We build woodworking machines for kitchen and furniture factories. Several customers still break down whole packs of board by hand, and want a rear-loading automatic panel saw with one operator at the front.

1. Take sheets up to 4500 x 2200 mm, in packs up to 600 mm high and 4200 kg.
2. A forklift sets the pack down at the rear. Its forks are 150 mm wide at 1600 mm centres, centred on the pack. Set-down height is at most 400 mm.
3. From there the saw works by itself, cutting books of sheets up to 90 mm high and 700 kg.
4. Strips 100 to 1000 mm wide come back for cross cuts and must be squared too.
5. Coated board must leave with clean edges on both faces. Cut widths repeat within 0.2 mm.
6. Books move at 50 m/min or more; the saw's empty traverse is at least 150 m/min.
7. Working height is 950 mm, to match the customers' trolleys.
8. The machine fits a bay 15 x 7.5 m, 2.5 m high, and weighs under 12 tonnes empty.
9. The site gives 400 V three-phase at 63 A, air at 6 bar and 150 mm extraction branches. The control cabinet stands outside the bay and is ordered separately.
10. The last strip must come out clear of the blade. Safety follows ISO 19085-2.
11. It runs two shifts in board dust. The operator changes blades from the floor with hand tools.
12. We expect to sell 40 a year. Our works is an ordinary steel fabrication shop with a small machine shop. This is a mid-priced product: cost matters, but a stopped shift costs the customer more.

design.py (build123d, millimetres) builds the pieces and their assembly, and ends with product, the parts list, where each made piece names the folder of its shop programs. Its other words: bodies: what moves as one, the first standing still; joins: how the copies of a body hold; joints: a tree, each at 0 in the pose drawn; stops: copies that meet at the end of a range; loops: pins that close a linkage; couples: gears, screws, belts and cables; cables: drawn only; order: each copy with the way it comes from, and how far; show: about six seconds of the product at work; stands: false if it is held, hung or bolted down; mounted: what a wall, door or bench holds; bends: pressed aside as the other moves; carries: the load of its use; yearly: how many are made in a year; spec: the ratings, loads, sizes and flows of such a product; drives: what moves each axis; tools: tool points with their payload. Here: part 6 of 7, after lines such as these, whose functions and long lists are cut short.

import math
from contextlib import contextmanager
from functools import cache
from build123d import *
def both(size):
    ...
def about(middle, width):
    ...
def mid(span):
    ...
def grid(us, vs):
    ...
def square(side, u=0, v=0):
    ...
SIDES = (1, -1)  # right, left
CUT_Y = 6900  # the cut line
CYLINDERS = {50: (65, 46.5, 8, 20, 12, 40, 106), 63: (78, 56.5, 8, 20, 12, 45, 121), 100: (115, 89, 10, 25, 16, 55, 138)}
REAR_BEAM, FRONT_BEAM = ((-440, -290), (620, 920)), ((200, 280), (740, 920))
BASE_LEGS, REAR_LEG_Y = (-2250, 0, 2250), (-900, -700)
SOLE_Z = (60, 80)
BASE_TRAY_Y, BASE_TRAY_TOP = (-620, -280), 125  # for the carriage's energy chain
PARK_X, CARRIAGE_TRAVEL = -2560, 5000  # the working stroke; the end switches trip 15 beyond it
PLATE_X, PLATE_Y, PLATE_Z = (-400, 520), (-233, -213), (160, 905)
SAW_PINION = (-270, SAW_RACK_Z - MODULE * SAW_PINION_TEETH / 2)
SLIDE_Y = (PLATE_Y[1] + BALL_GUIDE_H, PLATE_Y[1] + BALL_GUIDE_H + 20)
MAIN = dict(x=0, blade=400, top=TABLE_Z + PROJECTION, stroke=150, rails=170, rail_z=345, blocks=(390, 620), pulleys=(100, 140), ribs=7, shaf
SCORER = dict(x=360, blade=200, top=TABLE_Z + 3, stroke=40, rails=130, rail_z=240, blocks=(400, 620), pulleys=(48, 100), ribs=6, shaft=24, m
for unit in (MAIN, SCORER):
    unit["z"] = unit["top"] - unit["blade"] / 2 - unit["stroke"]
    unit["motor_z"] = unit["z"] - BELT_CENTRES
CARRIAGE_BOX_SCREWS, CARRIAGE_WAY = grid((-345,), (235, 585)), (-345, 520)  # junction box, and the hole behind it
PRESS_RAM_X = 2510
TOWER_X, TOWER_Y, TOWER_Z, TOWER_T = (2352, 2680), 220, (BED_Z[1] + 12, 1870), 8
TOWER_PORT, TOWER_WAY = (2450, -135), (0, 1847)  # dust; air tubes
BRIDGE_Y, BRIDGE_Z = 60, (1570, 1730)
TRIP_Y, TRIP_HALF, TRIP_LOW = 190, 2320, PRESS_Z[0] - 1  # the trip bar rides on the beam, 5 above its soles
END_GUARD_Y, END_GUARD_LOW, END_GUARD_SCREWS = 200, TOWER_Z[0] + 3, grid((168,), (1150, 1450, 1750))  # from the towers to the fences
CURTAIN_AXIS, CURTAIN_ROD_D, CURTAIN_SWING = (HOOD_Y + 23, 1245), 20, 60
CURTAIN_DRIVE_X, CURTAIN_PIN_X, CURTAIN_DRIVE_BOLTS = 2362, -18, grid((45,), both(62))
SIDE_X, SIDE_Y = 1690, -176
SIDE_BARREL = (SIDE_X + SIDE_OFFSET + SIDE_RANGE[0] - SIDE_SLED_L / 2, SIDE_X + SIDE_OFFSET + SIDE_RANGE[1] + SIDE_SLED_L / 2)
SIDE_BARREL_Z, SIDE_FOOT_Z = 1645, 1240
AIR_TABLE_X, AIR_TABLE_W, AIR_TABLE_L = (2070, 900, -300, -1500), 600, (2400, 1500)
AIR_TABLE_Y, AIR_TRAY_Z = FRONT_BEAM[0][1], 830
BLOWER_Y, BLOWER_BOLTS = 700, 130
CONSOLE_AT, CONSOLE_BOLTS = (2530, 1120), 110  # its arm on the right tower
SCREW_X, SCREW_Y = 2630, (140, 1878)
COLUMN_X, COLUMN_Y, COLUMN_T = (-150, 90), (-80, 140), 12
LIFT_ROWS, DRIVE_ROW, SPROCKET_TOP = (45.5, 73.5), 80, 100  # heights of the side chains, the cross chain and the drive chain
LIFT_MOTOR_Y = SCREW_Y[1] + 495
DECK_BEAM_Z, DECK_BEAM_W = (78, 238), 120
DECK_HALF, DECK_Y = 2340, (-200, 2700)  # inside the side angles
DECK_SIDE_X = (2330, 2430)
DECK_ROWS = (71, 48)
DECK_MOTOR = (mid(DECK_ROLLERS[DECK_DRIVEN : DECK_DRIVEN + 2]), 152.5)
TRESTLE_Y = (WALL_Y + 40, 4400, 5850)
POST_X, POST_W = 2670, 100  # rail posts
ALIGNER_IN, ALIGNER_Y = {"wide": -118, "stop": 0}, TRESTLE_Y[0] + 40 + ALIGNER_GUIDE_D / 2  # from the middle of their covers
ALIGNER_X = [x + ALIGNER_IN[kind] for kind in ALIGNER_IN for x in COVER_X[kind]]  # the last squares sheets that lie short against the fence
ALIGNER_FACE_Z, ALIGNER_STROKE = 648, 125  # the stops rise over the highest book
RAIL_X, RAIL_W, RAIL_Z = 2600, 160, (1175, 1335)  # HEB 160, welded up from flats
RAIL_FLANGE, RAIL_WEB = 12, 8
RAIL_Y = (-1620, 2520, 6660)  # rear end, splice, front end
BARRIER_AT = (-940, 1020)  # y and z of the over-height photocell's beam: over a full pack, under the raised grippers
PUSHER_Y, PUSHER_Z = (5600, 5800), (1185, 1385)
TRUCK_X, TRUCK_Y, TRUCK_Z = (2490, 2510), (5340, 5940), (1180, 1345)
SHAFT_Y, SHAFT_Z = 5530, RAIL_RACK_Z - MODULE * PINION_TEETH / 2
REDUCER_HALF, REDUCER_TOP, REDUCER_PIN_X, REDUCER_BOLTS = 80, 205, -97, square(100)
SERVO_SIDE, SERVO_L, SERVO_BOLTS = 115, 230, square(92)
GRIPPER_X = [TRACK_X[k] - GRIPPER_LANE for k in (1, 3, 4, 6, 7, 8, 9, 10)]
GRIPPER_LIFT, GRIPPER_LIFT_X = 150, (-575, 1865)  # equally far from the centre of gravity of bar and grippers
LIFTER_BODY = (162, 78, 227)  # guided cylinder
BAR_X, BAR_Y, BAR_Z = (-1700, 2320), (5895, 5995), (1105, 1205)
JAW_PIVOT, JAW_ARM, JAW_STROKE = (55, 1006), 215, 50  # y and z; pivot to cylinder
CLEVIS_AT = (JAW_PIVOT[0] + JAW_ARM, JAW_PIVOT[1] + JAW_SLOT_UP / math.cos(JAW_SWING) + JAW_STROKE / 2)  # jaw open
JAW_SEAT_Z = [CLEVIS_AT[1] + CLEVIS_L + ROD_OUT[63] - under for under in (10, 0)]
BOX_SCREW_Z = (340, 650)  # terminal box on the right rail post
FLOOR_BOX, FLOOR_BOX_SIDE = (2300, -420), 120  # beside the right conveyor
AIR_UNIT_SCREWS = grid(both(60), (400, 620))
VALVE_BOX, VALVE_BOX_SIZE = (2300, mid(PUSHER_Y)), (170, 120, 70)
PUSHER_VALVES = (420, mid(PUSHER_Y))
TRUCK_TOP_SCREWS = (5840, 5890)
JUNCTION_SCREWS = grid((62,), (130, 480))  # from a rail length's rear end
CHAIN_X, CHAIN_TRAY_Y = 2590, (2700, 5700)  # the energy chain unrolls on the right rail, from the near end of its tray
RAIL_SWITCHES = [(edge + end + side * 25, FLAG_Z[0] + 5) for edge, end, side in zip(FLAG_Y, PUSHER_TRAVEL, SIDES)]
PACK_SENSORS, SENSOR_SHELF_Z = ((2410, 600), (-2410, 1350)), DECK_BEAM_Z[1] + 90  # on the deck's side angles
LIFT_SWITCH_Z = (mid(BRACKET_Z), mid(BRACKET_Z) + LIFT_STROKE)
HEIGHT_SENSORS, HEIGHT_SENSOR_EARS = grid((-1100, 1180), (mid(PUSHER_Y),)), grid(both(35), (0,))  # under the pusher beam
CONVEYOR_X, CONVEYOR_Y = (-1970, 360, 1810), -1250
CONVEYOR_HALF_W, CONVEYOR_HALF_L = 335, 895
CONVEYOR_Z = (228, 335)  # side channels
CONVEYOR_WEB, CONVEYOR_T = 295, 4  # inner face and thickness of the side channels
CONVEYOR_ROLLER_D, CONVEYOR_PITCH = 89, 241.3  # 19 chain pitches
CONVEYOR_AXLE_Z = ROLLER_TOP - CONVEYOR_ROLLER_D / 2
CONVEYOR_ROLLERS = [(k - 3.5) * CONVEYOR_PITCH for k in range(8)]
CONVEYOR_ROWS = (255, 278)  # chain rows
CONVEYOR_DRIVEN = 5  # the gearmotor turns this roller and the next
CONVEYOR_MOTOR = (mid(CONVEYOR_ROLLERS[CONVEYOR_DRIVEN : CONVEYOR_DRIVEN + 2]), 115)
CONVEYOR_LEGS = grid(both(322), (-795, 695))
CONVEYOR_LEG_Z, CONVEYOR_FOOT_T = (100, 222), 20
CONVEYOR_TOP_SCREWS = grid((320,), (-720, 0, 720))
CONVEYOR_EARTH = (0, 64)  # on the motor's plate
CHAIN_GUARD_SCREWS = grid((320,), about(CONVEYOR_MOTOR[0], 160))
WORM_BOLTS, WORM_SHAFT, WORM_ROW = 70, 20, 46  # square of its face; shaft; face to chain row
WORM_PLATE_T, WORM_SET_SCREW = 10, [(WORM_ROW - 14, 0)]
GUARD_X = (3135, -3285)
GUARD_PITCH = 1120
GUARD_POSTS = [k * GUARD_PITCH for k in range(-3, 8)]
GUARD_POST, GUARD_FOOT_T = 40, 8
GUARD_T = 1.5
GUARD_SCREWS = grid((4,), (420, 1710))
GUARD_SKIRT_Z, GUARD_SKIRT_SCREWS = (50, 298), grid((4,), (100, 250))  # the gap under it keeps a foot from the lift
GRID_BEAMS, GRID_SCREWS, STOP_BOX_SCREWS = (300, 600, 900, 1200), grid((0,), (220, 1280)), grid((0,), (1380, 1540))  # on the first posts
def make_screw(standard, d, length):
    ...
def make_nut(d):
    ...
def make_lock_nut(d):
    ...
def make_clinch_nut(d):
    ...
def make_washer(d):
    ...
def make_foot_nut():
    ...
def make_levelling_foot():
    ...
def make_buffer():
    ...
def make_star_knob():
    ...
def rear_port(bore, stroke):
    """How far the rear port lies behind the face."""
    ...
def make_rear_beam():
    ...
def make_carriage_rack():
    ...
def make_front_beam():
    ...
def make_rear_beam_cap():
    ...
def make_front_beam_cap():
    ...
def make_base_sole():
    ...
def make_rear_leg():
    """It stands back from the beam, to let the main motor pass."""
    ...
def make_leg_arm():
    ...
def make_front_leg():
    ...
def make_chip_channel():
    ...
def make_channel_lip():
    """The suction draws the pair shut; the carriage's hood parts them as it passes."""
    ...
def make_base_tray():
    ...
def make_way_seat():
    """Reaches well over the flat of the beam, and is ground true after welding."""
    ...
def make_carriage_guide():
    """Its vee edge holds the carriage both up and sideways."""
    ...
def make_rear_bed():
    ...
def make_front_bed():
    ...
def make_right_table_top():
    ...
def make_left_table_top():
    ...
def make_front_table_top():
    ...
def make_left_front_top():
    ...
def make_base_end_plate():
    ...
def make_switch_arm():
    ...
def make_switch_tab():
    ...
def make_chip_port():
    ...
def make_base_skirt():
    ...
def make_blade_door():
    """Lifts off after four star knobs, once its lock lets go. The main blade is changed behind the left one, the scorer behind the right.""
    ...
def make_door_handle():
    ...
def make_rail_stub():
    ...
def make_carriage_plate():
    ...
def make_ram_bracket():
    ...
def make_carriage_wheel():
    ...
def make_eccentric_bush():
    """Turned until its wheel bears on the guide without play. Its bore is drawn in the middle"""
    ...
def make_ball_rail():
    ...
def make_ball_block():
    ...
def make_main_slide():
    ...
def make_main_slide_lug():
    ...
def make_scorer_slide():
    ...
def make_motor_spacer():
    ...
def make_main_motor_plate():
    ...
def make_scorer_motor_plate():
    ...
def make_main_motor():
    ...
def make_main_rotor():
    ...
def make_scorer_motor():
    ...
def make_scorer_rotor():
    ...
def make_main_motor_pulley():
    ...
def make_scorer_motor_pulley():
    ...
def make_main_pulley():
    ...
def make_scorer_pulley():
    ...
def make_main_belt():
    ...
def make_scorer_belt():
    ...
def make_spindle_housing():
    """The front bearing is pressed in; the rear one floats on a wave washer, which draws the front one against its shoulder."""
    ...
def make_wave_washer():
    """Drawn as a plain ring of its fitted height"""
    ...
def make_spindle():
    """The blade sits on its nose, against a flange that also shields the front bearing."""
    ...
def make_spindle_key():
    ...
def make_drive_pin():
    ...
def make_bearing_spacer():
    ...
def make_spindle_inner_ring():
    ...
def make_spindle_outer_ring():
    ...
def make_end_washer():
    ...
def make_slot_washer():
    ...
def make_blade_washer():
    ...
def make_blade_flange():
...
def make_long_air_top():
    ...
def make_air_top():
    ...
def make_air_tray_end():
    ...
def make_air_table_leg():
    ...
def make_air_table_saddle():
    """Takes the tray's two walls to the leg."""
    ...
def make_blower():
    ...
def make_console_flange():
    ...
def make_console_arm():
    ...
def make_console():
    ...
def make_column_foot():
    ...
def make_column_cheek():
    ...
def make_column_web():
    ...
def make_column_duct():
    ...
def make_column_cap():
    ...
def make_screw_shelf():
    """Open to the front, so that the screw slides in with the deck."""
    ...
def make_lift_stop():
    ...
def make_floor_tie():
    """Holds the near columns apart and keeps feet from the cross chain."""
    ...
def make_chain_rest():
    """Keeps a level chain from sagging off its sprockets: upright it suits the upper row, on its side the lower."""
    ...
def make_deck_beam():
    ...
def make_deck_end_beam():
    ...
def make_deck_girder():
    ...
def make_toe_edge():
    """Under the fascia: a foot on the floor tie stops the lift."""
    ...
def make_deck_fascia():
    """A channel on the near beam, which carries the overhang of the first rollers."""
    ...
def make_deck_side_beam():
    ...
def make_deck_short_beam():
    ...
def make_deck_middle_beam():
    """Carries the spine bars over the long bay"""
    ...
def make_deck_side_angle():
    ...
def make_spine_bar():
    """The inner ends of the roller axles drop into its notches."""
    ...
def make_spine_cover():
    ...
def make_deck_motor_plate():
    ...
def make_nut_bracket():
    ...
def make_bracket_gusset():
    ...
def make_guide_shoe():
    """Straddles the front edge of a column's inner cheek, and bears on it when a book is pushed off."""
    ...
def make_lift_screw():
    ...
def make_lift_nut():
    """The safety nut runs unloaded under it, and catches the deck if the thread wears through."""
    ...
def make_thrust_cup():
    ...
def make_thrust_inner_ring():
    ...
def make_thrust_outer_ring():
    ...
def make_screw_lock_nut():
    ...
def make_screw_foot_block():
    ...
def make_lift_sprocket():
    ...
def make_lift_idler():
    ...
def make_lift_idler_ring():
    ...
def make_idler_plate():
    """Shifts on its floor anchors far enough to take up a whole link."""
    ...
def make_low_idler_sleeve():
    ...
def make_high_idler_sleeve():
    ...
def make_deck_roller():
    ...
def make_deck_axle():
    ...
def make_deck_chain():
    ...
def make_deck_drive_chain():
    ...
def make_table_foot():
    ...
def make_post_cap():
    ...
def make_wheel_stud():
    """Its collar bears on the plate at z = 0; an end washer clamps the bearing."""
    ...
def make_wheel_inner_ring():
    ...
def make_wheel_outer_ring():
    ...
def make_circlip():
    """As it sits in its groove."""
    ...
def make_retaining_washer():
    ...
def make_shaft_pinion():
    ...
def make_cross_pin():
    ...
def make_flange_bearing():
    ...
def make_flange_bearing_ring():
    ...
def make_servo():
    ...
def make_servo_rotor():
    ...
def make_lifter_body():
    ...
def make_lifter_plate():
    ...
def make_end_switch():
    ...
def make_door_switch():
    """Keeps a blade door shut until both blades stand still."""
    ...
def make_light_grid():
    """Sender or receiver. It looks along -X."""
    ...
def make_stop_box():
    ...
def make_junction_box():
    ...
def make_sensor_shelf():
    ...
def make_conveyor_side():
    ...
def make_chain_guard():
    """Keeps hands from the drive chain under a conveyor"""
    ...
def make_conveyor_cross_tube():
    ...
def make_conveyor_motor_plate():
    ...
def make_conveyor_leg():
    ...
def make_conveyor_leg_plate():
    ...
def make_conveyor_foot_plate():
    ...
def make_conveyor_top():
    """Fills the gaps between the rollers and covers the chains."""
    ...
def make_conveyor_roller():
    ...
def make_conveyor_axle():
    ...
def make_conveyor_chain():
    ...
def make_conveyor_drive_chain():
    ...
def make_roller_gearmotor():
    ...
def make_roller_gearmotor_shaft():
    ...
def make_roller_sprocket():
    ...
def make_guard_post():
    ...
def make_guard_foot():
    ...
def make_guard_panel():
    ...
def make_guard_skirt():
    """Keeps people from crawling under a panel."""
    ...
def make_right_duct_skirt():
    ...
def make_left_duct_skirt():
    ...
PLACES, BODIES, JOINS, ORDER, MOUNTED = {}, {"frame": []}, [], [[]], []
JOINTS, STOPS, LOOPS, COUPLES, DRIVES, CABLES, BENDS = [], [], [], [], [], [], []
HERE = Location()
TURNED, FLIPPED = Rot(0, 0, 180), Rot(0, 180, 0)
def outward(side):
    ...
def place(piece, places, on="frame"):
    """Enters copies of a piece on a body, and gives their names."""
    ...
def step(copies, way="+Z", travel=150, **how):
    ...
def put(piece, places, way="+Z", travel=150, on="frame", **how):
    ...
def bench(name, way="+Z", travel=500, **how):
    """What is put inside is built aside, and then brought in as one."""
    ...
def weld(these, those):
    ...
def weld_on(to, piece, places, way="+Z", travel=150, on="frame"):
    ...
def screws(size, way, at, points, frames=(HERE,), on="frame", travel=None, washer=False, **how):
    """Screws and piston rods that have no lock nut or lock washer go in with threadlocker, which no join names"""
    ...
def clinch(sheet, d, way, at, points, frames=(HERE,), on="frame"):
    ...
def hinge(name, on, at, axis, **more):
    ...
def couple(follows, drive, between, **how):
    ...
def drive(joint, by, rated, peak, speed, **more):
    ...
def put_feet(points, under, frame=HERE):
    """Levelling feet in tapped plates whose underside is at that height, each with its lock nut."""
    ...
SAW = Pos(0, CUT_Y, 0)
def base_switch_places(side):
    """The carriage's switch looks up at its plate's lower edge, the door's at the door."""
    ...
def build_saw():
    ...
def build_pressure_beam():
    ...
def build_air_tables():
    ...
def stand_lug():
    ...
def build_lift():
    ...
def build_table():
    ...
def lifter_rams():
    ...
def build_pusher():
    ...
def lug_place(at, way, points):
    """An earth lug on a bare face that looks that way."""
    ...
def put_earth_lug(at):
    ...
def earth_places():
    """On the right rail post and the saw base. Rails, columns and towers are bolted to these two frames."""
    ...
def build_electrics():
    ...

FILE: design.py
def put_roller_drive(name, on, at, way):
    """A gearmotor on its plate; `way` is the side that the case is on."""
    motor = place(make_roller_gearmotor, at, on) + place(make_roller_gearmotor_shaft, at, name)
    step(motor, way, 70)
    screws("ISO4017 M8x20", "+X", WORM_PLATE_T, square(WORM_BOLTS), at, on)
    sprocket = put(make_roller_sprocket, at, "+X" if way == "-X" else "-X", 30, name)
    screws("ISO4026 M6x6", "+Z", WORM_SHAFT / 2 + 6, WORM_SET_SCREW, at, name)
    hinge(name, on, at, "+X")
    drive(name, motor, 70, 140, 210)
    return sprocket[0]


def chain_rollers(name, on, rollers, sprocket, driven, loops, short, long):
    """Links each roller to the next; the loop after roller `driven` also takes in the gearmotor."""
    for k, at in enumerate(loops):
        chain = put(long if k == driven else short, at, on=on, in_place="wound")[0]
        if k == driven:
            for n in (k, k + 1):
                couple(f"{name} roller {n + 1}", name, [rollers[n], sprocket], belt=chain)
        else:
            n, before = (k, k + 1) if k < driven else (k + 1, k)
            couple(f"{name} roller {n + 1}", f"{name} roller {before + 1}", [rollers[n], rollers[before]], belt=chain)


def conveyor_motor_place(x):
    return Pos(x + CONVEYOR_ROWS[1] - WORM_ROW, CONVEYOR_Y + CONVEYOR_MOTOR[0], CONVEYOR_MOTOR[1])


def conveyor_lug(x):
    return conveyor_motor_place(x) * lug_place((0, *CONVEYOR_EARTH), "-X", "+Y")


def build_conveyors():
    for name, x in zip(("left conveyor", "middle conveyor", "right conveyor"), CONVEYOR_X):
        at, low = Pos(x, CONVEYOR_Y, 0), CONVEYOR_Z[0]
        motor = conveyor_motor_place(x)
        with bench(name, "-Y", 600):
            sides = put(make_conveyor_side, [at, at * TURNED])
            for side, frame in zip(sides, (at, at * TURNED)):
                clinch([side], 6, "-Z", CONVEYOR_Z[1] - CONVEYOR_T, CONVEYOR_TOP_SCREWS, frame)
            clinch(sides[:1], 6, "+Z", low + CONVEYOR_T, CHAIN_GUARD_SCREWS, at)
            weld_on(sides, make_conveyor_cross_tube, [at * Pos(0, y, low) for y in both(CONVEYOR_HALF_L + 20)])
            bearer = weld_on(sides, make_conveyor_cross_tube, at * Pos(0, CONVEYOR_MOTOR[0] + 30, low - 20) * Rot(90, 0, 0), "-Z")
            weld_on(bearer, make_conveyor_motor_plate, motor, "-Z")
            for leg_x, leg_y in CONVEYOR_LEGS:
                leg_at = at * Pos(leg_x, leg_y, 0)
                plate = weld_on([sides[leg_x < 0]], make_conveyor_leg_plate, leg_at, "-Z")
                leg = weld_on(plate, make_conveyor_leg, leg_at, "-Z")
                weld_on(leg, make_conveyor_foot_plate, leg_at * Pos(0, 0, CONVEYOR_LEG_Z[0]), "-Z")
            put_feet(CONVEYOR_LEGS, CONVEYOR_LEG_Z[0] - CONVEYOR_FOOT_T, at)
            put_earth_lug(conveyor_lug(x))
            sprocket = put_roller_drive(name, "frame", motor, "-X")
            rollers = []
            for k, y in enumerate(CONVEYOR_ROLLERS):
                axle = at * Pos(0, y, CONVEYOR_AXLE_Z)
                rollers += place(make_conveyor_roller, axle, f"{name} roller {k + 1}")
                step(place(make_conveyor_axle, axle) + rollers[-1:])
                hinge(f"{name} roller {k + 1}", "frame", axle, "+X")
            for frame in (at, at * TURNED):
                screws("ISO4017 M10x20", "+X", CONVEYOR_WEB + CONVEYOR_T, grid(CONVEYOR_ROLLERS, (CONVEYOR_AXLE_Z,)), frame)
            loops = [at * Pos(CONVEYOR_ROWS[k % 2], y + CONVEYOR_PITCH / 2, CONVEYOR_AXLE_Z) for k, y in enumerate(CONVEYOR_ROLLERS[:-1])]
            chain_rollers(name, "frame", rollers, sprocket, CONVEYOR_DRIVEN, loops, make_conveyor_chain, make_conveyor_drive_chain)
            put(make_chain_guard, at, "-Z", 200)
            screws("ISO7380 M6x12", "-Z", low - 2, CHAIN_GUARD_SCREWS, at)
            put(make_conveyor_top, at)
            screws("ISO7380 M6x12", "+Z", CONVEYOR_Z[1] + 2, CONVEYOR_TOP_SCREWS, [at, at * TURNED])


def build_guards():
    for side, make_guard in zip(SIDES, (make_right_end_guard, make_left_end_guard)):
        put(make_guard, SAW, "+Y", 200)
        screws("ISO7380 M6x10", outward(side), side * (TOWER_X[1] + 2), END_GUARD_SCREWS, SAW)
    for side, x in zip(SIDES, GUARD_X):
        turn = HERE if side > 0 else TURNED
        posts = [Pos(x, y, 0) * turn for y in GUARD_POSTS]
        feet = put(make_guard_foot, posts)
        MOUNTED.extend(feet)
        for foot, post in zip(feet, put(make_guard_post, posts)):
            weld([foot], [post])
        panels = [Pos(x, y + GUARD_PITCH / 2, 0) * turn for y in GUARD_POSTS[:-1]]
        put(make_guard_panel, panels, outward(side), 60)
        put(make_guard_skirt, panels[:-1], outward(side), 60)
        put(make_right_duct_skirt if side > 0 else make_left_duct_skirt, panels[-1], outward(side), 60)
        inside = (GUARD_PITCH - GUARD_POST) / 2 - GUARD_T
        screws("ISO7380 M5x8", "-Y", inside, GUARD_SCREWS + GUARD_SKIRT_SCREWS, panels)
        screws("ISO7380 M5x8", "+Y", -inside, GUARD_SCREWS + GUARD_SKIRT_SCREWS, panels)
        face = Pos(x, GUARD_POSTS[0] - GUARD_POST / 2, 0)
        put(make_light_grid, face * (HERE if side > 0 else Pos(0, 0, GRID_BEAMS[0] + GRID_BEAMS[-1]) * FLIPPED), "-Y", 30)
        put(make_stop_box, face, "-Y", 30)
        screws("ISO7380 M5x8", "-Y", -3, GRID_SCREWS + STOP_BOX_SCREWS, face, travel=100)


def cable(d, corners, on="frame", bend=4, finish="black rubber"):
    """A lead laid from corner to corner, with bends of so many diameters; `on` is one body, or one for each corner."""
    corners, bodies = [Vector(c) for c in corners], [on] * len(corners) if isinstance(on, str) else on
    legs = [b - a for a, b in zip(corners, corners[1:])]
    room = [leg.length / (2 - (k == 0) - (k == len(legs) - 1) or 1) for k, leg in enumerate(legs)]
    through = [(bodies[0], corners[0], legs[0])]
    for k, (before, after) in enumerate(zip(legs, legs[1:])):
        back = min(d * max(2, bend * math.tan(math.radians(before.get_angle(after)) / 2)), *room[k : k + 2])
        through += [(bodies[k + 1], corners[k + 1] + leg.normalized() * way * back, leg) for way, leg in ((-1, before), (1, after))]
    through.append((bodies[-1], corners[-1], legs[-1]))
    through = [p for p, after in zip(through, through[1:] + [None]) if not after or (after[1] - p[1]).length > d / 2]
    CABLES.append({"d": d, "finish": finish, "through": [[body, [round(c, 1) for c in at], [round(c, 3) for c in way.normalized()]] for body, at, way in through]})


def air_tube(corners, on="frame"):
    """A cylinder's twin tube, to both its ports, is drawn as one"""
    cable(8, corners, on, finish="#3f6fb5 plastic")


def earth_lead(d, corners, lug):
    cable(d, [*corners, *((lug * Pos(0, -along, 4)).position for along in (120, 28))], finish="#9bb52e plastic")


LANES = []


def from_gland(d, *corners):
    """A lead that drops from the terminal box to the floor, beside the one before."""
    x, y = POST_X - POST_W / 2 - 192 + sum(LANES) + d / 2, TRESTLE_Y[0]
    LANES.append(d + 1)
    lands = d / 2 + 12 * (x > POST_X - 125)  # on the floor, or on the post's foot
    return [(x, y, mid(BOX_SCREW_Z) - 140), (x, y, lands), *[(x if u is None else u, v, d / 2 if z is None else z) for u, v, z in corners]]


def lay_loading_end():
    rail, outer, z, junction = RAIL_X + 45, RAIL_X + RAIL_WEB / 2, mid(RAIL_Z), RAIL_X + JUNCTION_SCREWS[0][0]
    box = (POST_X - POST_W / 2 - 103, TRESTLE_Y[0], mid(BOX_SCREW_Z) + 50)
    cable(30, [(box[0], box[1] + 80, box[2]), (box[0], box[1] + 260, box[2]), (2740, box[1] + 260, 700), (2740, box[1] + 260, 1130), (rail + 10, 2750, z), (rail + 10, 420, z), (2725, 60, z - 10), (2730, -60, 1120), (2740, -430, 1110), (2735, -400, 330), (2700, -340, 15), (2480, FLOOR_BOX[1], 30), (FLOOR_BOX[0] + FLOOR_BOX_SIDE / 2, FLOOR_BOX[1], 30)], bend=6)
    cable(24, [(rail, 450, z + 35), (rail, -700, z + 35), (2730, -850, z + 45), (2730, -950, 1420), (junction, -1040, 1400), (junction, RAIL_Y[0] + JUNCTION_SCREWS[1][1] - 15, 1385)], bend=3.2)
    cable(30, [(junction, RAIL_Y[0] + JUNCTION_SCREWS[0][1] + 15, 1385), (junction, -1720, 1385), (2680, -1690, 1130), (2860, -1660, 920), (3085, -1650, 830), (3085, -1900, 600), (3040, -2100, 15), (3040, -2700, 15), (3400, -2700, 15)], bend=7)  # to the cabinet
    cable(4, [(2758, -1680, 1020), (2750, -1680, 830), (2790, -1680, 830), (2800, -1680, 960), (2840, -1680, 960), (2765, -1680, 690), (2895, -1680, 590), (2906, -1680, 950)], bend=8)  # tails of the stop loop
    cable(30, [(2705, SCREW_Y[1] - 100, 1170), (2790, 1400, 780), (2790, 960, 330), (2790, 800, 15), (2790, 450, 15)], bend=8)
    floors = (
        [(2000, -455), (1450, -465), (1100, -520), (800, -470), (-350, -470), (-800, -660), (-1230, -780), (-1450, -620), (-1600, -450), (-2040, -470)],
        [(2000, -425), (1450, -440), (1200, -260), (900, -440), (290, -450)],
        [(2000, -395), (1740, -410)],
    )
    for middle, floor in zip(CONVEYOR_X, floors):
        x, y, z = (conveyor_motor_place(middle) * Pos(-160, 150, 0)).position
        cable(12, [(FLOOR_BOX[0] - FLOOR_BOX_SIDE / 2, floor[0][1], 20), *[(*p, 6) for p in floor], (x - 110, y, z), (x, y, z)], bend=40)
        earth_lead(4, [(x + 20, y, z + 38), (x + 20, y, z + 95), (x + 130, y + 20, z + 95)], conveyor_lug(middle))
    earth_lead(4, [(SCREW_X + 55, LIFT_MOTOR_Y + 120, 420), (SCREW_X + 125, LIFT_MOTOR_Y + 120, 420)], stand_lug())
    for k, side in enumerate(SIDES):
        x, y = side * (DECK_ROWS[0] + WORM_ROW + 160), DECK_MOTOR[0] + 150
        floor = from_gland(12, (None, 2620 - 25 * k, None), (x + side * 700, 2620 - 25 * k, None), (x + side * 700, 1500, None), (x + side * 200, 1500, None), (x + side * 200, y, None))
        cable(12, floor + [(x + side * 200, y, DECK_MOTOR[1]), (x, y, DECK_MOTOR[1])], ["frame"] * len(floor) + ["lift"] * 2)
    cable(14, from_gland(14, (None, 2640, None), (SCREW_X, 2640, 440), (SCREW_X, LIFT_MOTOR_Y + 150, 440)))
    under, beside = DECK_BEAM_Z[0] - 6, DECK_SIDE_X[1] + 8
    for (x, y), side in zip(PACK_SENSORS, SIDES):  # on the deck, from its motors' leads
        start, z = (side * (DECK_ROWS[0] + WORM_ROW + 360), DECK_MOTOR[0] + 150), SENSOR_SHELF_Z + 36
        cable(6, [(*start, under), (side * beside, start[1], under), (side * beside, y + 190, under), (side * beside, y + 190, z), (x + side * 20, y + 190, z), (x + side * 20, y + 85, z)], "lift")
    edge, y = DECK_Y[0] + 14, PACK_SENSORS[0][1] + 190
    cable(5, [(beside + 7, y, DECK_BEAM_Z[0] + 30), (beside + 7, 10, DECK_BEAM_Z[0] + 30), (beside + 7, 10, under), (beside + 7, edge + 40, under), (beside + 7, edge + 13, under)], "lift")  # toe edge
    x, z = -SCREW_X - COLUMN_X[1] - 25, LIFT_ROWS[1]
    cable(5, from_gland(5, (None, 2690, None), (x - 110, 2690, None), (x - 110, SCREW_Y[1], None), (x - 110, SCREW_Y[1], z), (x, SCREW_Y[1], z)))  # screw monitor
    for x, side in zip(GUARD_X, SIDES):  # light grid and stop box, to the cabinet
        y, out = GUARD_POSTS[0] - GUARD_POST / 2 - 23, x + side * 90
        for start, z, lane in ((22, GRID_BEAMS[0] - 30, 0), (36, mid([z for _, z in STOP_BOX_SCREWS]), side * 8)):
            cable(6, [(x + side * start, y, z), (out + lane, y, z), (out + lane, y, 3), (out + lane, -2720, 3)])
    z = mid(RAIL_Z)
    y, low = BARRIER_AT
    cable(6, [(outer + 45, y, low - 20), (2730, y, low - 20), (2730, y, z - 20), (2730, -1250, z - 20), (2730, -1250, 1380), (junction + 40, -1250, 1380)])
    cable(8, [(-outer - 45, y, low), (-2700, y, low), (-2700, y, z), (-2700, -1600, z), (-2700, -1620, 1110), (-2820, -1600, 980), (-3250, -1600, 890), (-3250, -1900, 600), (-3195, -2100, 4), (-3195, -2700, 4), (-3450, -2700, 4)], bend=5)  # to the cabinet
    for y, z in RAIL_SWITCHES:
        to = [(2740, y - 160, z), (2740, y - 160, 1400), (junction + 40, y - 160, 1400)] if y < 0 else [(2740, y, 1140), (2740, box[1] + 260, 1140)]
        cable(5, [(outer + 25, y, z), (2740, y, z), *to])
    for z in LIFT_SWITCH_Z:
        y = SCREW_Y[0] + COLUMN_Y[1]
        cable(5, [(SCREW_X, y + 25, z), (SCREW_X, y + 90, z), (2790, y + 90, z), (2790, y + 170, 15)])


def air_outlet(k):
    """At the air unit: to the base's valves, or to the pusher's."""
    return (BASE_LEGS[2] - 45, CUT_Y + REAR_LEG_Y[0] - 30 - 16 * k, AIR_UNIT_SCREWS[0][1])


def lay_pusher():
    on, tray, arm, top = "pusher", RAIL_Z[1] + 28, TRUCK_Z[1] + 147, PUSHER_Z[1] + 7
    end = mid(TRUCK_TOP_SCREWS)
    box, fixed = (POST_X - POST_W / 2 - 103, TRESTLE_Y[0] + 80, mid(BOX_SCREW_Z) - 50), CHAIN_TRAY_Y[0] + 40
    cable(30, [box, (box[0], 3150, box[2]), (2730, 3750, 900), (2730, 3750, 1250), (2730, 3250, tray + 6), (CHAIN_X, 2880, tray + 6), (CHAIN_X, fixed, tray + 6)], bend=5)
    air_tube([air_outlet(1), (BASE_LEGS[2] - 80, CUT_Y + REAR_LEG_Y[0] - 46, AIR_UNIT_SCREWS[0][1]), (BASE_LEGS[2] - 80, 5700, 400), (2765, 5600, 1140), (2765, 3750, 1140), (2765, 3250, tray + 28), (CHAIN_X, 2880, tray + 28), (CHAIN_X, fixed, tray + 22)])
    chain = [(fixed, tray), (1950, tray), (1950, tray + 305), (2330, tray + 305), (3200, 1540), (4400, 1440), (5400, arm), (end + 45, arm)]
    cable(50, [(CHAIN_X, y, z) for y, z in chain], ["frame"] * 5 + [on] * 3, bend=3.1, finish="black plastic")  # energy chain, drawn round
    servo = SHAFT_Z + REDUCER_TOP + SERVO_L
    leave = lambda dy, dz: [(CHAIN_X, end + 45, arm + dz), (CHAIN_X, end + 125 + dy, arm + dz), (2440 - dy, end + 125 + dy, arm + dz)]
    for d, dy, z in ((12, 0, servo - 60), (8, 14, servo - 20)):
        y = PUSHER_Y[1] - 8 - dy
        cable(d, leave(dy, 12) + [(2150, y, top), (700, y, top), (260, SHAFT_Y, z), (SERVO_SIDE / 2 + 25, SHAFT_Y, z)], on)
    (x, y), z = VALVE_BOX, PUSHER_Z[1] + 35
    cable(10, leave(-20, -4) + [(2470, y, z), (x + 64, y, z), (x + 44, y, z - 7)], on)
    cable(10, [(x - 44, y, z - 7), (x - 64, y, z), (x - 160, y, z), (x - 400, y, top), (800, y, top), (600, y, top + 12), (PUSHER_VALVES[0] + 50, y, top + 12)], on)
    air_tube(leave(28, -14) + [(2150, PUSHER_Y[1] - 34, top), (PUSHER_VALVES[0] + 130, PUSHER_Y[1] - 34, top), (PUSHER_VALVES[0] + 50, y + 35, top + 6)], on)
    cable(5, leave(40, 0) + [(2150, PUSHER_Y[1] + 6, top + 60), (1900, PUSHER_Y[0] + 12, top), (-2400, PUSHER_Y[0] + 12, top), (-2400, PUSHER_Y[1] + 20, top), (-2400, end, 1368), (-mid(TRUCK_X) - 12, end, 1368)], on)
    x, lift, bar = PUSHER_VALVES[0], "gripper lift", BAR_Z[1] + 5
    for k, gripper in enumerate(GRIPPER_X):
        u, lane = x - 40 + 10 * k, BAR_Y[0] + 15 + 10 * k
        port = (gripper, BAR_Y[1] + CLEVIS_AT[0] - CYLINDERS[63][0] / 2, JAW_SEAT_Z[1] + rear_port(63, JAW_STROKE))
        air_tube([(u, y + 45, top + 8), (u, y + 130, top + 8), (u, y + 130, 1540), (u, lane, 1540), (u, lane, bar), (gripper, lane, bar), (gripper, lane + 90, port[2]), port], [on] * 3 + [lift] * 5)
    for ram, side in zip(lifter_rams(), SIDES[::-1]):
        u, port = x + side * 15, ram.position + (side * CYLINDERS[63][0] / 2, 0, -rear_port(63, GRIPPER_LIFT))
        out = port.X + side * 50
        air_tube([(u, y - 45, top + 8), (u, y - 78, top + 8), (out, y - 78, top + 8), (out, port.Y, top + 8), (out, port.Y, port.Z), port], on)
    for k, (u, v) in enumerate(HEIGHT_SENSORS):
        rear, z = PUSHER_Y[0] - 6, PUSHER_Z[0] - 25
        cable(5, [(u, v - 13, z), (u, rear, z), (u, rear, top + 6), (u, PUSHER_Y[0] + 4, top + 6 + 6 * k), (VALVE_BOX[0] - 240, PUSHER_Y[0] + 4, top + 6 + 6 * k), (VALVE_BOX[0] - 170, y, PUSHER_Z[1] + 35)], on)


def lay_saw():
    at = lambda *corners: [(PARK_X + x, CUT_Y + y, z) for x, y, z in corners]
    on, (x, _), back = "carriage", CARRIAGE_BOX_SCREWS[0], PLATE_Y[0] - 90
    tray, runs, fixed = SOLE_Z[1] + 23, [CUT_Y + y for y in about(mid(BASE_TRAY_Y), 260)], PARK_X + x + CARRIAGE_TRAVEL / 2
    cable(24, from_gland(24, (None, 5500, None), (-900, 5500, None), (-900, 6000, None), (-900, 6150, 200), (-800, runs[0], 200), (fixed - 150, runs[0], tray), (fixed, runs[0], tray)))
    chain = [(fixed, runs[0], tray), (fixed + 300, runs[0], tray), (fixed + 300, runs[1], tray), (PARK_X + x, runs[1], tray), (PARK_X + x, runs[1], CARRIAGE_BOX_SCREWS[0][1] + 15)]
    cable(40, chain, ["frame"] * 3 + [on] * 2, bend=3.1, finish="black plastic")  # energy chain, drawn round
    cable(22, at((x, back, 500), (x, -662, 500), (x, -662, MAIN["motor_z"] - 60), (-180, -662, MAIN["motor_z"]), (-50, -662, MAIN["motor_z"])), [on] * 2 + ["main lift"] * 3, bend=3.2)
    cable(12, at((x, back, 300), (x, -502, 300), (x + 100, -502, 180), (SCORER["x"], -502, 180), (SCORER["x"], -502, SCORER["motor_z"] - 50)), [on] * 4 + ["scorer lift"])
    u, z = CARRIAGE_WAY
    for d, shift, y in ((12, -6, 77), (8, 6, 117)):
        cable(d, at((u + shift, PLATE_Y[0], z + 5), (u + shift, y, z + 5), (u + shift - 20, y, 880), (SAW_PINION[0], y, 880), (SAW_PINION[0], y, SAW_PINION[1] + 82)), on)
    for shift, y, unit in ((5, mid(SLIDE_Y), MAIN), (-5, mid(SLIDE_Y) - 14, SCORER)):
        port = (unit["x"] + unit["ram"][0] - CYLINDERS[63][0] / 2, y, unit["ram"][1] - rear_port(63, unit["stroke"]))
        air_tube(at((u + shift, PLATE_Y[0], z - 9), (u + shift, y, z - 9), (u + shift, y, port[2]), port), on)
    leg, rear, beam = BASE_LEGS[2], CUT_Y + REAR_LEG_Y[0], CUT_Y + REAR_BEAM[0][0] - 8
    low, high = AIR_UNIT_SCREWS[0][1], AIR_UNIT_SCREWS[1][1]
    cable(14, [(3060, rear - 200, 7), (leg + 200, rear - 200, 7), (leg + 200, rear - 38, low), (leg + 45, rear - 38, low)], finish="#3f6fb5 plastic")  # air inlet
    air_tube([air_outlet(0), (leg - 110, rear - 30, low), (leg - 110, rear - 14, high - 30), (leg - 50, rear - 14, high - 30)])
    cable(10, from_gland(10, (None, rear - 150, None), (leg + 120, rear - 14, 300), (leg + 120, rear - 14, high - 30), (leg + 50, rear - 14, high - 30)))
    valve = lambda k, z: [(leg - 40 + 10 * k, rear - 14, high + 45), (leg - 40 + 10 * k, rear - 14, z)]
    for k in (0, 1):  # to the saws' cylinders, by the energy chain
        y, z = rear - 280 - 12 * k, 690 + 12 * k
        air_tube(valve(3 + 2 * k, z) + [(leg - 10 + 20 * k, y, z), (leg - 300, y, 4), (-700, y, 4), (-700, 6150, 230 + 10 * k), (fixed - 150, runs[0], tray + 45 + 10 * k), (fixed - 60, runs[0] - 5 + 10 * k, tray + 17), (fixed, runs[0] - 5 + 10 * k, tray + 15)])
    port = TOWER_WAY[1]
    for k, side in enumerate(SIDES[::-1]):
        air_tube(valve(4 + 4 * k, 892) + [(leg - 40 + 40 * (k + 1), beam, 892), (side * 2760, beam, 892), (side * 2760, beam, port), (side * 2760, CUT_Y, port), (side * (PRESS_RAM_X + 57.5), CUT_Y, port)])
    cap, face = SIDE_BARREL[1] + 25, CUT_Y - BRIDGE_Y - 50
    for k in (0, 1):
        air_tube(valve(6 + k, 892) + [(leg + 20 + 10 * k, beam - 10 - 10 * k, 892), (2745, beam - 10 - 10 * k, 892), (2745, beam - 10 - 10 * k, SIDE_BARREL_Z + 12 * k), (cap, beam - 10 - 10 * k, SIDE_BARREL_Z + 12 * k), (cap, face, SIDE_BARREL_Z + 12 * k)])
    y, top = CUT_Y + SIDE_Y, SIDE_FOOT_Z + 14 + LIFTER_BODY[2]
    air_tube([(cap, face, SIDE_BARREL_Z - 15), (cap, y - 30, SIDE_BARREL_Z - 15), (cap - 40, y - 30, 1500), (1450, y - 30, 1500), (1450, y, 1680), (SIDE_X, y, 1680), (SIDE_X, y, top)], ["frame"] * 3 + ["side aligner"] * 4)
    for k, x in zip((0, 1, 2, 2), ALIGNER_X):  # the last two share a valve
        y, z, port = ALIGNER_Y + 180, 750 - 10 * k, ALIGNER_FACE_Z - rear_port(50, ALIGNER_STROKE)
        air_tube(valve(k, z) + [(leg - 40 + 10 * k, y, z), (x, y, z), (x, y, port), (x, ALIGNER_Y + CYLINDERS[50][0] / 2, port)])
    for k, side in enumerate(SIDES):
        under, behind = (tuple((at * Pos(0, 0, end)).position) for at, end in zip(base_switch_places(side), (25, 6)))
        cable(5, from_gland(5, (None, 5600 + 10 * k, None), (under[0], 5700, None), (*under[:2], None), under))
        cable(5, from_gland(5, (None, 5500 + 10 * k, None), (behind[0], 5600, None), (behind[0], behind[1] - 45, None), (behind[0], behind[1] - 45, behind[2]), behind))
    post, base = earth_places()
    earth_lead(7, from_gland(7, (None, 2720, None), (POST_X - POST_W / 2 - 4, 2720, None)), post)
    earth_lead(7, from_gland(7, (None, rear - 200, None), (leg, rear - 200, None), (leg, rear - 80, 110)), base)
    x, y, z = CONSOLE_AT[0], CUT_Y + TOWER_Y + 435, CONSOLE_AT[1] + 105
    cable(16, from_gland(16, (None, 5400, None), (2850, 5400, None), (2850, y, None), (x + 170, y, 500), (x + 170, y, z)))
    bar, drive_x, (rod_y, rod_z) = (CUT_Y + TRIP_Y + 22, TRIP_LOW + 16), CURTAIN_DRIVE_X + 45, CURTAIN_AXIS
    loop = [(TRIP_HALF, *bar), (2342, *bar), (2342, bar[0] + 70, bar[1]), (2342, bar[0] + 200, 1075), (2342, y - 130, z), (2342, y - 70, z)]
    cable(6, loop, ["pressure beam"] * 3 + ["frame"] * 3)
    face = CUT_Y + 2 * rod_y - TOWER_Y
    cable(6, [(drive_x, face, rod_z + 30), (drive_x, y - 70, rod_z + 30)])  # the curtain's switch
    lane = [(2850, beam - 30, 892), (3065, beam - 30, 892), (3065, face + 60, 892), (3065, face + 60, rod_z), (2720, face + 60, rod_z - 20), (drive_x, face + 60, rod_z - 20), (drive_x, face, rod_z - 20)]
    air_tube(valve(9, 892) + [(leg + 50, beam - 30, 892), *lane])
    for k, table in enumerate(AIR_TABLE_X):
        x, y, z = table - 105, CUT_Y + BLOWER_Y + 230, AIR_TRAY_Z - 220
        cable(10, from_gland(10, (None, 5300, None), (2880 + 12 * k, 5300, None), (2880 + 12 * k, y + 100 + 12 * k, None), (x, y + 100 + 12 * k, None), (x, y + 100 + 12 * k, z), (x, y, z)))


def build_wiring():
    lay_loading_end()
    lay_pusher()
    lay_saw()


build_saw()
build_pressure_beam()
build_air_tables()
build_lift()
build_table()
build_pusher()
build_electrics()
build_conveyors()
build_guards()
build_wiring()

if __name__ == "__main__":
    assembly = Compound(children=[
        *[at * make_rear_beam() for at in PLACES["Rear beam"]],  # Rear beam
        *[at * make_way_seat() for at in PLACES["Way seat"]],  # Way seat
        *[at * make_leg_arm() for at in PLACES["Leg arm"]],  # Leg arm
        *[at * make_rear_leg() for at in PLACES["Rear leg"]],  # Rear leg
        *[at * make_base_sole() for at in PLACES["Base sole"]],  # Base sole
        *[at * make_front_leg() for at in PLACES["Front leg"]],  # Front leg
        *[at * make_front_beam() for at in PLACES["Front beam"]],  # Front beam
        *[at * make_rear_beam_cap() for at in PLACES["Rear beam cap"]],  # Rear beam cap
        *[at * make_front_beam_cap() for at in PLACES["Front beam cap"]],  # Front beam cap
        *[at * make_chip_channel() for at in PLACES["Chip channel"]],  # Chip channel
        *[at * make_base_tray() for at in PLACES["Base tray"]],  # Base tray
        *[at * make_rear_bed() for at in PLACES["Rear bed"]],  # Rear bed
        *[at * make_front_bed() for at in PLACES["Front bed"]],  # Front bed
        *[at * make_rail_stub() for at in PLACES["Rail stub"]],  # Rail stub
        *[at * make_post_cap() for at in PLACES["Post cap"]],  # Post cap
        *[at * make_foot_nut() for at in PLACES["Foot nut"]],  # Foot nut
        *[at * make_levelling_foot() for at in PLACES["Levelling foot"]],  # Levelling foot
        *[at * make_carriage_guide() for at in PLACES["Carriage guide"]],  # Carriage guide
        *[at * make_screw("ISO4762", 8, 35) for at in PLACES["Cap screw M8x35"]],  # Cap screw M8x35
        *[at * make_carriage_rack() for at in PLACES["Carriage rack"]],  # Carriage rack
        *[at * make_screw("ISO4762", 8, 40) for at in PLACES["Cap screw M8x40"]],  # Cap screw M8x40
        *[at * make_channel_lip() for at in PLACES["Channel lip"]],  # Channel lip
        *[at * make_carriage_plate() for at in PLACES["Carriage plate"]],  # Carriage plate
        *[at * make_ram_bracket() for at in PLACES["Ram bracket"]],  # Ram bracket
        *[at * make_carriage_wheel() for at in PLACES["Carriage wheel"]],  # Carriage wheel
        *[at * make_wheel_inner_ring() for at in PLACES["Wheel inner ring"]],  # Wheel inner ring
        *[at * make_wheel_outer_ring() for at in PLACES["Wheel outer ring"]],  # Wheel outer ring
        *[at * make_wheel_stud() for at in PLACES["Wheel stud"]],  # Wheel stud
        *[at * make_circlip() for at in PLACES["Circlip"]],  # Circlip
        *[at * make_retaining_washer() for at in PLACES["Retaining washer"]],  # Retaining washer
        *[at * make_screw("ISO7380", 8, 16) for at in PLACES["Button screw M8x16"]],  # Button screw M8x16
        *[at * make_lock_nut(16) for at in PLACES["Lock nut M16"]],  # Lock nut M16
        *[at * make_eccentric_bush() for at in PLACES["Eccentric bush"]],  # Eccentric bush
        *[at * make_washer(16) for at in PLACES["Washer M16"]],  # Washer M16
        *[at * make_ball_rail() for at in PLACES["Ball rail"]],  # Ball rail
        *[at * make_ball_block() for at in PLACES["Ball block"]],  # Ball block
        *[at * make_screw("ISO4762", 6, 30) for at in PLACES["Cap screw M6x30"]],  # Cap screw M6x30
        *[at * make_main_cylinder() for at in PLACES["Main cylinder"]],  # Main cylinder
        *[at * make_main_rod() for at in PLACES["Main rod"]],  # Main rod
        *[at * make_screw("ISO4762", 8, 25) for at in PLACES["Cap screw M8x25"]],  # Cap screw M8x25
        *[at * make_main_slide() for at in PLACES["Main slide"]],  # Main slide
        *[at * make_main_slide_lug() for at in PLACES["Main slide lug"]],  # Main slide lug
        *[at * make_spindle_housing() for at in PLACES["Spindle housing"]],  # Spindle housing
        *[at * make_screw("ISO10642", 6, 30) for at in PLACES["Countersunk screw M6x30"]],  # Countersunk screw M6x30
        *[at * make_spindle_inner_ring() for at in PLACES["Spindle inner ring"]],  # Spindle inner ring
        *[at * make_spindle_outer_ring() for at in PLACES["Spindle outer ring"]],  # Spindle outer ring
        *[at * make_spindle() for at in PLACES["Spindle"]],  # Spindle
        *[at * make_drive_pin() for at in PLACES["Drive pin"]],  # Drive pin
        *[at * make_bearing_spacer() for at in PLACES["Bearing spacer"]],  # Bearing spacer
        *[at * make_wave_washer() for at in PLACES["Wave washer"]],  # Wave washer
        *[at * make_spindle_key() for at in PLACES["Spindle key"]],  # Spindle key
        *[at * make_main_pulley() for at in PLACES["Main pulley"]],  # Main pulley

        *[at * make_end_washer() for at in PLACES["End washer"]],  # End washer
        *[at * make_screw("ISO10642", 10, 25) for at in PLACES["Countersunk screw M10x25"]],  # Countersunk screw M10x25
        *[at * make_main_motor_plate() for at in PLACES["Main motor plate"]],  # Main motor plate
        *[at * make_main_motor() for at in PLACES["Main motor"]],  # Main motor
        *[at * make_main_rotor() for at in PLACES["Main rotor"]],  # Main rotor
        *[at * make_main_motor_pulley() for at in PLACES["Main motor pulley"]],  # Main motor pulley
        *[at * make_screw("ISO4026", 6, 12) for at in PLACES["Set screw M6x12"]],  # Set screw M6x12
        *[at * make_motor_spacer() for at in PLACES["Motor spacer"]],  # Motor spacer
        *[at * make_slot_washer() for at in PLACES["Slot washer"]],  # Slot washer
        *[at * make_screw("ISO4017", 10, 70) for at in PLACES["Hex bolt M10x70"]],  # Hex bolt M10x70
        *[at * make_main_belt() for at in PLACES["Main belt"]],  # Main belt
        *[at * make_washer(6) for at in PLACES["Washer M6"]],  # Washer M6
        *[at * make_scorer_cylinder() for at in PLACES["Scorer cylinder"]],  # Scorer cylinder
        *[at * make_scorer_rod() for at in PLACES["Scorer rod"]],  # Scorer rod
        *[at * make_nut(12) for at in PLACES["Nut M12"]],  # Nut M12
        *[at * make_scorer_slide() for at in PLACES["Scorer slide"]],  # Scorer slide
        *[at * make_scorer_pulley() for at in PLACES["Scorer pulley"]],  # Scorer pulley
        *[at * make_scorer_motor_plate() for at in PLACES["Scorer motor plate"]],  # Scorer motor plate
        *[at * make_scorer_motor() for at in PLACES["Scorer motor"]],  # Scorer motor
        *[at * make_scorer_rotor() for at in PLACES["Scorer rotor"]],  # Scorer rotor
        *[at * make_screw("ISO10642", 8, 25) for at in PLACES["Countersunk screw M8x25"]],  # Countersunk screw M8x25
        *[at * make_scorer_motor_pulley() for at in PLACES["Scorer motor pulley"]],  # Scorer motor pulley
        *[at * make_scorer_belt() for at in PLACES["Scorer belt"]],  # Scorer belt
        *[at * make_chip_hood() for at in PLACES["Chip hood"]],  # Chip hood
        *[at * make_cover_post() for at in PLACES["Cover post"]],  # Cover post
        *[at * make_cover_boss() for at in PLACES["Cover boss"]],  # Cover boss
        *[at * make_chip_funnel() for at in PLACES["Chip funnel"]],  # Chip funnel
        *[at * make_chip_neck() for at in PLACES["Chip neck"]],  # Chip neck
        *[at * make_lip_plough() for at in PLACES["Lip plough"]],  # Lip plough
        *[at * make_chip_hood_front() for at in PLACES["Chip hood front"]],  # Chip hood front
        *[at * make_screw("ISO4762", 8, 30) for at in PLACES["Cap screw M8x30"]],  # Cap screw M8x30
        *[at * make_blade_shim() for at in PLACES["Blade shim"]],  # Blade shim
        *[at * make_main_blade() for at in PLACES["Main blade"]],  # Main blade
        *[at * make_blade_flange() for at in PLACES["Blade flange"]],  # Blade flange
        *[at * make_blade_washer() for at in PLACES["Blade washer"]],  # Blade washer
        *[at * make_screw("ISO4017", 16, 40) for at in PLACES["Hex bolt M16x40"]],  # Hex bolt M16x40
        *[at * make_scorer_blade() for at in PLACES["Scorer blade"]],  # Scorer blade
        *[at * make_chip_cover() for at in PLACES["Chip cover"]],  # Chip cover
        *[at * make_star_knob() for at in PLACES["Star knob"]],  # Star knob
        *[at * make_junction_box() for at in PLACES["Junction box"]],  # Junction box
        *[at * make_screw("ISO7380", 6, 12) for at in PLACES["Button screw M6x12"]],  # Button screw M6x12
        *[at * make_carriage_reducer() for at in PLACES["Carriage reducer"]],  # Carriage reducer
        *[at * make_carriage_reducer_output() for at in PLACES["Carriage reducer output"]],  # Carriage reducer output
        *[at * make_carriage_reducer_input() for at in PLACES["Carriage reducer input"]],  # Carriage reducer input
        *[at * make_carriage_pinion() for at in PLACES["Carriage pinion"]],  # Carriage pinion
        *[at * make_servo() for at in PLACES["Servo"]],  # Servo
        *[at * make_servo_rotor() for at in PLACES["Servo rotor"]],  # Servo rotor
        *[at * make_base_end_plate() for at in PLACES["Base end plate"]],  # Base end plate
        *[at * make_chip_port() for at in PLACES["Chip port"]],  # Chip port
        *[at * make_buffer() for at in PLACES["Buffer"]],  # Buffer
        *[at * make_switch_arm() for at in PLACES["Switch arm"]],  # Switch arm
        *[at * make_end_switch() for at in PLACES["End switch"]],  # End switch
        *[at * make_switch_tab() for at in PLACES["Switch tab"]],  # Switch tab
        *[at * make_door_switch() for at in PLACES["Door switch"]],  # Door switch
        *[at * make_right_table_top() for at in PLACES["Right table top"]],  # Right table top
        *[at * make_left_table_top() for at in PLACES["Left table top"]],  # Left table top
        *[at * make_front_table_top() for at in PLACES["Front table top"]],  # Front table top
        *[at * make_left_front_top() for at in PLACES["Left front top"]],  # Left front top
        *[at * make_screw("ISO10642", 6, 25) for at in PLACES["Countersunk screw M6x25"]],  # Countersunk screw M6x25
        *[at * make_base_skirt() for at in PLACES["Base skirt"]],  # Base skirt
        *[at * make_screw("ISO7380", 6, 10) for at in PLACES["Button screw M6x10"]],  # Button screw M6x10
        *[at * make_blade_door() for at in PLACES["Blade door"]],  # Blade door
        *[at * make_door_handle() for at in PLACES["Door handle"]],  # Door handle
        *[at * make_press_back() for at in PLACES["Press back"]],  # Press back
        *[at * make_press_rear_wall() for at in PLACES["Press rear wall"]],  # Press rear wall
        *[at * make_press_front_wall() for at in PLACES["Press front wall"]],  # Press front wall
        *[at * make_press_end_plate() for at in PLACES["Press end plate"]],  # Press end plate
        *[at * make_balance_hanger() for at in PLACES["Balance hanger"]],  # Balance hanger
        *[at * make_suction_box() for at in PLACES["Suction box"]],  # Suction box
        *[at * make_suction_floor() for at in PLACES["Suction floor"]],  # Suction floor
        *[at * make_suction_roof() for at in PLACES["Suction roof"]],  # Suction roof
        *[at * make_dust_port() for at in PLACES["Dust port"]],  # Dust port
        *[at * make_trip_carrier() for at in PLACES["Trip carrier"]],  # Trip carrier
        *[at * make_clinch_nut(6) for at in PLACES["Clinch nut M6"]],  # Clinch nut M6
        *[at * make_trip_bar() for at in PLACES["Trip bar"]],  # Trip bar
        *[at * make_sole_pad() for at in PLACES["Sole pad"]],  # Sole pad
        *[at * make_short_sole_pad() for at in PLACES["Short sole pad"]],  # Short sole pad
        *[at * make_front_sole() for at in PLACES["Front sole"]],  # Front sole
        *[at * make_flange_bearing() for at in PLACES["Flange bearing"]],  # Flange bearing
        *[at * make_flange_bearing_ring() for at in PLACES["Flange bearing ring"]],  # Flange bearing ring
        *[at * make_screw("ISO4762", 12, 25) for at in PLACES["Cap screw M12x25"]],  # Cap screw M12x25
        *[at * make_shaft_pinion() for at in PLACES["Shaft pinion"]],  # Shaft pinion
        *[at * make_balance_shaft() for at in PLACES["Balance shaft"]],  # Balance shaft
        *[at * make_screw("ISO4026", 6, 6) for at in PLACES["Set screw M6x6"]],  # Set screw M6x6
        *[at * make_cross_pin() for at in PLACES["Cross pin"]],  # Cross pin
        *[at * make_guide_shim() for at in PLACES["Guide shim"]],  # Guide shim
        *[at * make_tower() for at in PLACES["Tower"]],  # Tower
        *[at * make_tower_foot() for at in PLACES["Tower foot"]],  # Tower foot
        *[at * make_tower_shelf() for at in PLACES["Tower shelf"]],  # Tower shelf
        *[at * make_tower_face() for at in PLACES["Tower face"]],  # Tower face
        *[at * make_blade_guard() for at in PLACES["Blade guard"]],  # Blade guard
        *[at * make_blade_guard_end() for at in PLACES["Blade guard end"]],  # Blade guard end
        *[at * make_press_cylinder() for at in PLACES["Press cylinder"]],  # Press cylinder
        *[at * make_press_rod() for at in PLACES["Press rod"]],  # Press rod
        *[at * make_screw("ISO4762", 10, 30) for at in PLACES["Cap screw M10x30"]],  # Cap screw M10x30
        *[at * make_foot_washer() for at in PLACES["Foot washer"]],  # Foot washer
        *[at * make_screw("ISO4017", 8, 30) for at in PLACES["Hex bolt M8x30"]],  # Hex bolt M8x30
        *[at * make_screw("ISO4762", 6, 16) for at in PLACES["Cap screw M6x16"]],  # Cap screw M6x16
        *[at * make_balance_rack() for at in PLACES["Balance rack"]],  # Balance rack
        *[at * make_screw("ISO4762", 8, 20) for at in PLACES["Cap screw M8x20"]],  # Cap screw M8x20
        *[at * make_right_tower_lid() for at in PLACES["Right tower lid"]],  # Right tower lid
        *[at * make_left_tower_lid() for at in PLACES["Left tower lid"]],  # Left tower lid
        *[at * make_bridge() for at in PLACES["Bridge"]],  # Bridge
        *[at * make_bridge_flange() for at in PLACES["Bridge flange"]],  # Bridge flange
        *[at * make_bridge_shim() for at in PLACES["Bridge shim"]],  # Bridge shim
        *[at * make_screw("ISO4017", 8, 25) for at in PLACES["Hex bolt M8x25"]],  # Hex bolt M8x25
        *[at * make_side_cylinder() for at in PLACES["Side cylinder"]],  # Side cylinder
        *[at * make_side_sled() for at in PLACES["Side sled"]],  # Side sled
        *[at * make_screw("ISO4762", 6, 60) for at in PLACES["Cap screw M6x60"]],  # Cap screw M6x60
        *[at * make_side_hanger() for at in PLACES["Side hanger"]],  # Side hanger
        *[at * make_lifter_body() for at in PLACES["Lifter body"]],  # Lifter body
        *[at * make_lifter_plate() for at in PLACES["Lifter plate"]],  # Lifter plate
        *[at * make_screw("ISO4762", 10, 25) for at in PLACES["Cap screw M10x25"]],  # Cap screw M10x25
        *[at * make_side_roller_plate() for at in PLACES["Side roller plate"]],  # Side roller plate
        *[at * make_side_roller() for at in PLACES["Side roller"]],  # Side roller
        *[at * make_hood() for at in PLACES["Hood"]],  # Hood
        *[at * make_curtain_beam() for at in PLACES["Curtain beam"]],  # Curtain beam
        *[at * make_curtain_ear() for at in PLACES["Curtain ear"]],  # Curtain ear
        *[at * make_curtain_bush() for at in PLACES["Curtain bush"]],  # Curtain bush
        *[at * make_curtain_drive() for at in PLACES["Curtain drive"]],  # Curtain drive
        *[at * make_curtain_drive_hub() for at in PLACES["Curtain drive hub"]],  # Curtain drive hub
        *[at * make_screw("ISO4762", 8, 16) for at in PLACES["Cap screw M8x16"]],  # Cap screw M8x16
        *[at * make_curtain_rail() for at in PLACES["Curtain rail"]],  # Curtain rail
        *[at * make_curtain_lever() for at in PLACES["Curtain lever"]],  # Curtain lever
        *[at * make_finger_curtain() for at in PLACES["Finger curtain"]],  # Finger curtain
        *[at * make_flap_ring() for at in PLACES["Flap ring"]],  # Flap ring
        *[at * make_curtain_rod() for at in PLACES["Curtain rod"]],  # Curtain rod
        *[at * make_curtain_collar() for at in PLACES["Curtain collar"]],  # Curtain collar
        *[at * make_curtain_pin() for at in PLACES["Curtain pin"]],  # Curtain pin
        *[at * make_long_air_tray() for at in PLACES["Long air tray"]],  # Long air tray
        *[at * make_air_tray_end() for at in PLACES["Air tray end"]],  # Air tray end
        *[at * make_air_table_saddle() for at in PLACES["Air table saddle"]],  # Air table saddle
        *[at * make_air_table_leg() for at in PLACES["Air table leg"]],  # Air table leg
        *[at * make_table_foot() for at in PLACES["Table foot"]],  # Table foot
        *[at * make_blower() for at in PLACES["Blower"]],  # Blower
        *[at * make_long_air_top() for at in PLACES["Long air top"]],  # Long air top
        *[at * make_screw("ISO4017", 8, 16) for at in PLACES["Hex bolt M8x16"]],  # Hex bolt M8x16
        *[at * make_air_tray() for at in PLACES["Air tray"]],  # Air tray
        *[at * make_air_top() for at in PLACES["Air top"]],  # Air top
        *[at * make_front_fence() for at in PLACES["Front fence"]],  # Front fence
        *[at * make_console_flange() for at in PLACES["Console flange"]],  # Console flange
        *[at * make_console_arm() for at in PLACES["Console arm"]],  # Console arm
        *[at * make_console() for at in PLACES["Console"]],  # Console
        *[at * make_screw("ISO4762", 10, 20) for at in PLACES["Cap screw M10x20"]],  # Cap screw M10x20
        *[at * make_screw("ISO4017", 8, 20) for at in PLACES["Hex bolt M8x20"]],  # Hex bolt M8x20
        *[at * make_column_foot() for at in PLACES["Column foot"]],  # Column foot
        *[at * make_column_web() for at in PLACES["Column web"]],  # Column web
        *[at * make_column_cheek() for at in PLACES["Column cheek"]],  # Column cheek
        *[at * make_column_duct() for at in PLACES["Column duct"]],  # Column duct
        *[at * make_lift_stop() for at in PLACES["Lift stop"]],  # Lift stop
        *[at * make_screw_shelf() for at in PLACES["Screw shelf"]],  # Screw shelf
        *[at * make_column_cap() for at in PLACES["Column cap"]],  # Column cap
        *[at * make_floor_tie() for at in PLACES["Floor tie"]],  # Floor tie
        *[at * make_screw("ISO4762", 10, 16) for at in PLACES["Cap screw M10x16"]],  # Cap screw M10x16
        *[at * make_chain_rest() for at in PLACES["Chain rest"]],  # Chain rest
        *[at * make_idler_plate() for at in PLACES["Idler plate"]],  # Idler plate
        *[at * make_low_idler_sleeve() for at in PLACES["Low idler sleeve"]],  # Low idler sleeve
        *[at * make_lift_idler() for at in PLACES["Lift idler"]],  # Lift idler
        *[at * make_lift_idler_ring() for at in PLACES["Lift idler ring"]],  # Lift idler ring
        *[at * make_screw("ISO4017", 16, 50) for at in PLACES["Hex bolt M16x50"]],  # Hex bolt M16x50
        *[at * make_high_idler_sleeve() for at in PLACES["High idler sleeve"]],  # High idler sleeve
        *[at * make_screw("ISO4017", 16, 80) for at in PLACES["Hex bolt M16x80"]],  # Hex bolt M16x80
        *[at * make_deck_beam() for at in PLACES["Deck beam"]],  # Deck beam
        *[at * make_deck_fascia() for at in PLACES["Deck fascia"]],  # Deck fascia
        *[at * make_deck_side_beam() for at in PLACES["Deck side beam"]],  # Deck side beam
        *[at * make_deck_middle_beam() for at in PLACES["Deck middle beam"]],  # Deck middle beam
        *[at * make_deck_girder() for at in PLACES["Deck girder"]],  # Deck girder
        *[at * make_deck_short_beam() for at in PLACES["Deck short beam"]],  # Deck short beam
        *[at * make_deck_motor_plate() for at in PLACES["Deck motor plate"]],  # Deck motor plate
        *[at * make_deck_end_beam() for at in PLACES["Deck end beam"]],  # Deck end beam
        *[at * make_deck_side_angle() for at in PLACES["Deck side angle"]],  # Deck side angle
        *[at * make_sensor_shelf() for at in PLACES["Sensor shelf"]],  # Sensor shelf
        *[at * make_spine_bar() for at in PLACES["Spine bar"]],  # Spine bar
        *[at * make_nut_bracket() for at in PLACES["Nut bracket"]],  # Nut bracket
        *[at * make_bracket_gusset() for at in PLACES["Bracket gusset"]],  # Bracket gusset
        *[at * make_toe_edge() for at in PLACES["Toe edge"]],  # Toe edge
        *[at * make_roller_gearmotor() for at in PLACES["Roller gearmotor"]],  # Roller gearmotor
        *[at * make_roller_gearmotor_shaft() for at in PLACES["Roller gearmotor shaft"]],  # Roller gearmotor shaft
        *[at * make_roller_sprocket() for at in PLACES["Roller sprocket"]],  # Roller sprocket
        *[at * make_deck_roller() for at in PLACES["Deck roller"]],  # Deck roller
        *[at * make_deck_axle() for at in PLACES["Deck axle"]],  # Deck axle
        *[at * make_screw("ISO4017", 10, 25) for at in PLACES["Hex bolt M10x25"]],  # Hex bolt M10x25
        *[at * make_deck_chain() for at in PLACES["Deck chain"]],  # Deck chain
        *[at * make_deck_drive_chain() for at in PLACES["Deck drive chain"]],  # Deck drive chain
        *[at * make_spine_cover() for at in PLACES["Spine cover"]],  # Spine cover
        *[at * make_guide_shoe() for at in PLACES["Guide shoe"]],  # Guide shoe
        *[at * make_screw("ISO4762", 8, 45) for at in PLACES["Cap screw M8x45"]],  # Cap screw M8x45
        *[at * make_lift_screw() for at in PLACES["Lift screw"]],  # Lift screw
        *[at * make_lift_nut() for at in PLACES["Lift nut"]],  # Lift nut
        *[at * make_screw("ISO4762", 10, 35) for at in PLACES["Cap screw M10x35"]],  # Cap screw M10x35
        *[at * make_lift_sprocket() for at in PLACES["Lift sprocket"]],  # Lift sprocket
        *[at * make_screw_foot_block() for at in PLACES["Screw foot block"]],  # Screw foot block
        *[at * make_thrust_cup() for at in PLACES["Thrust cup"]],  # Thrust cup
        *[at * make_thrust_inner_ring() for at in PLACES["Thrust inner ring"]],  # Thrust inner ring
        *[at * make_thrust_outer_ring() for at in PLACES["Thrust outer ring"]],  # Thrust outer ring
        *[at * make_screw_lock_nut() for at in PLACES["Screw lock nut"]],  # Screw lock nut
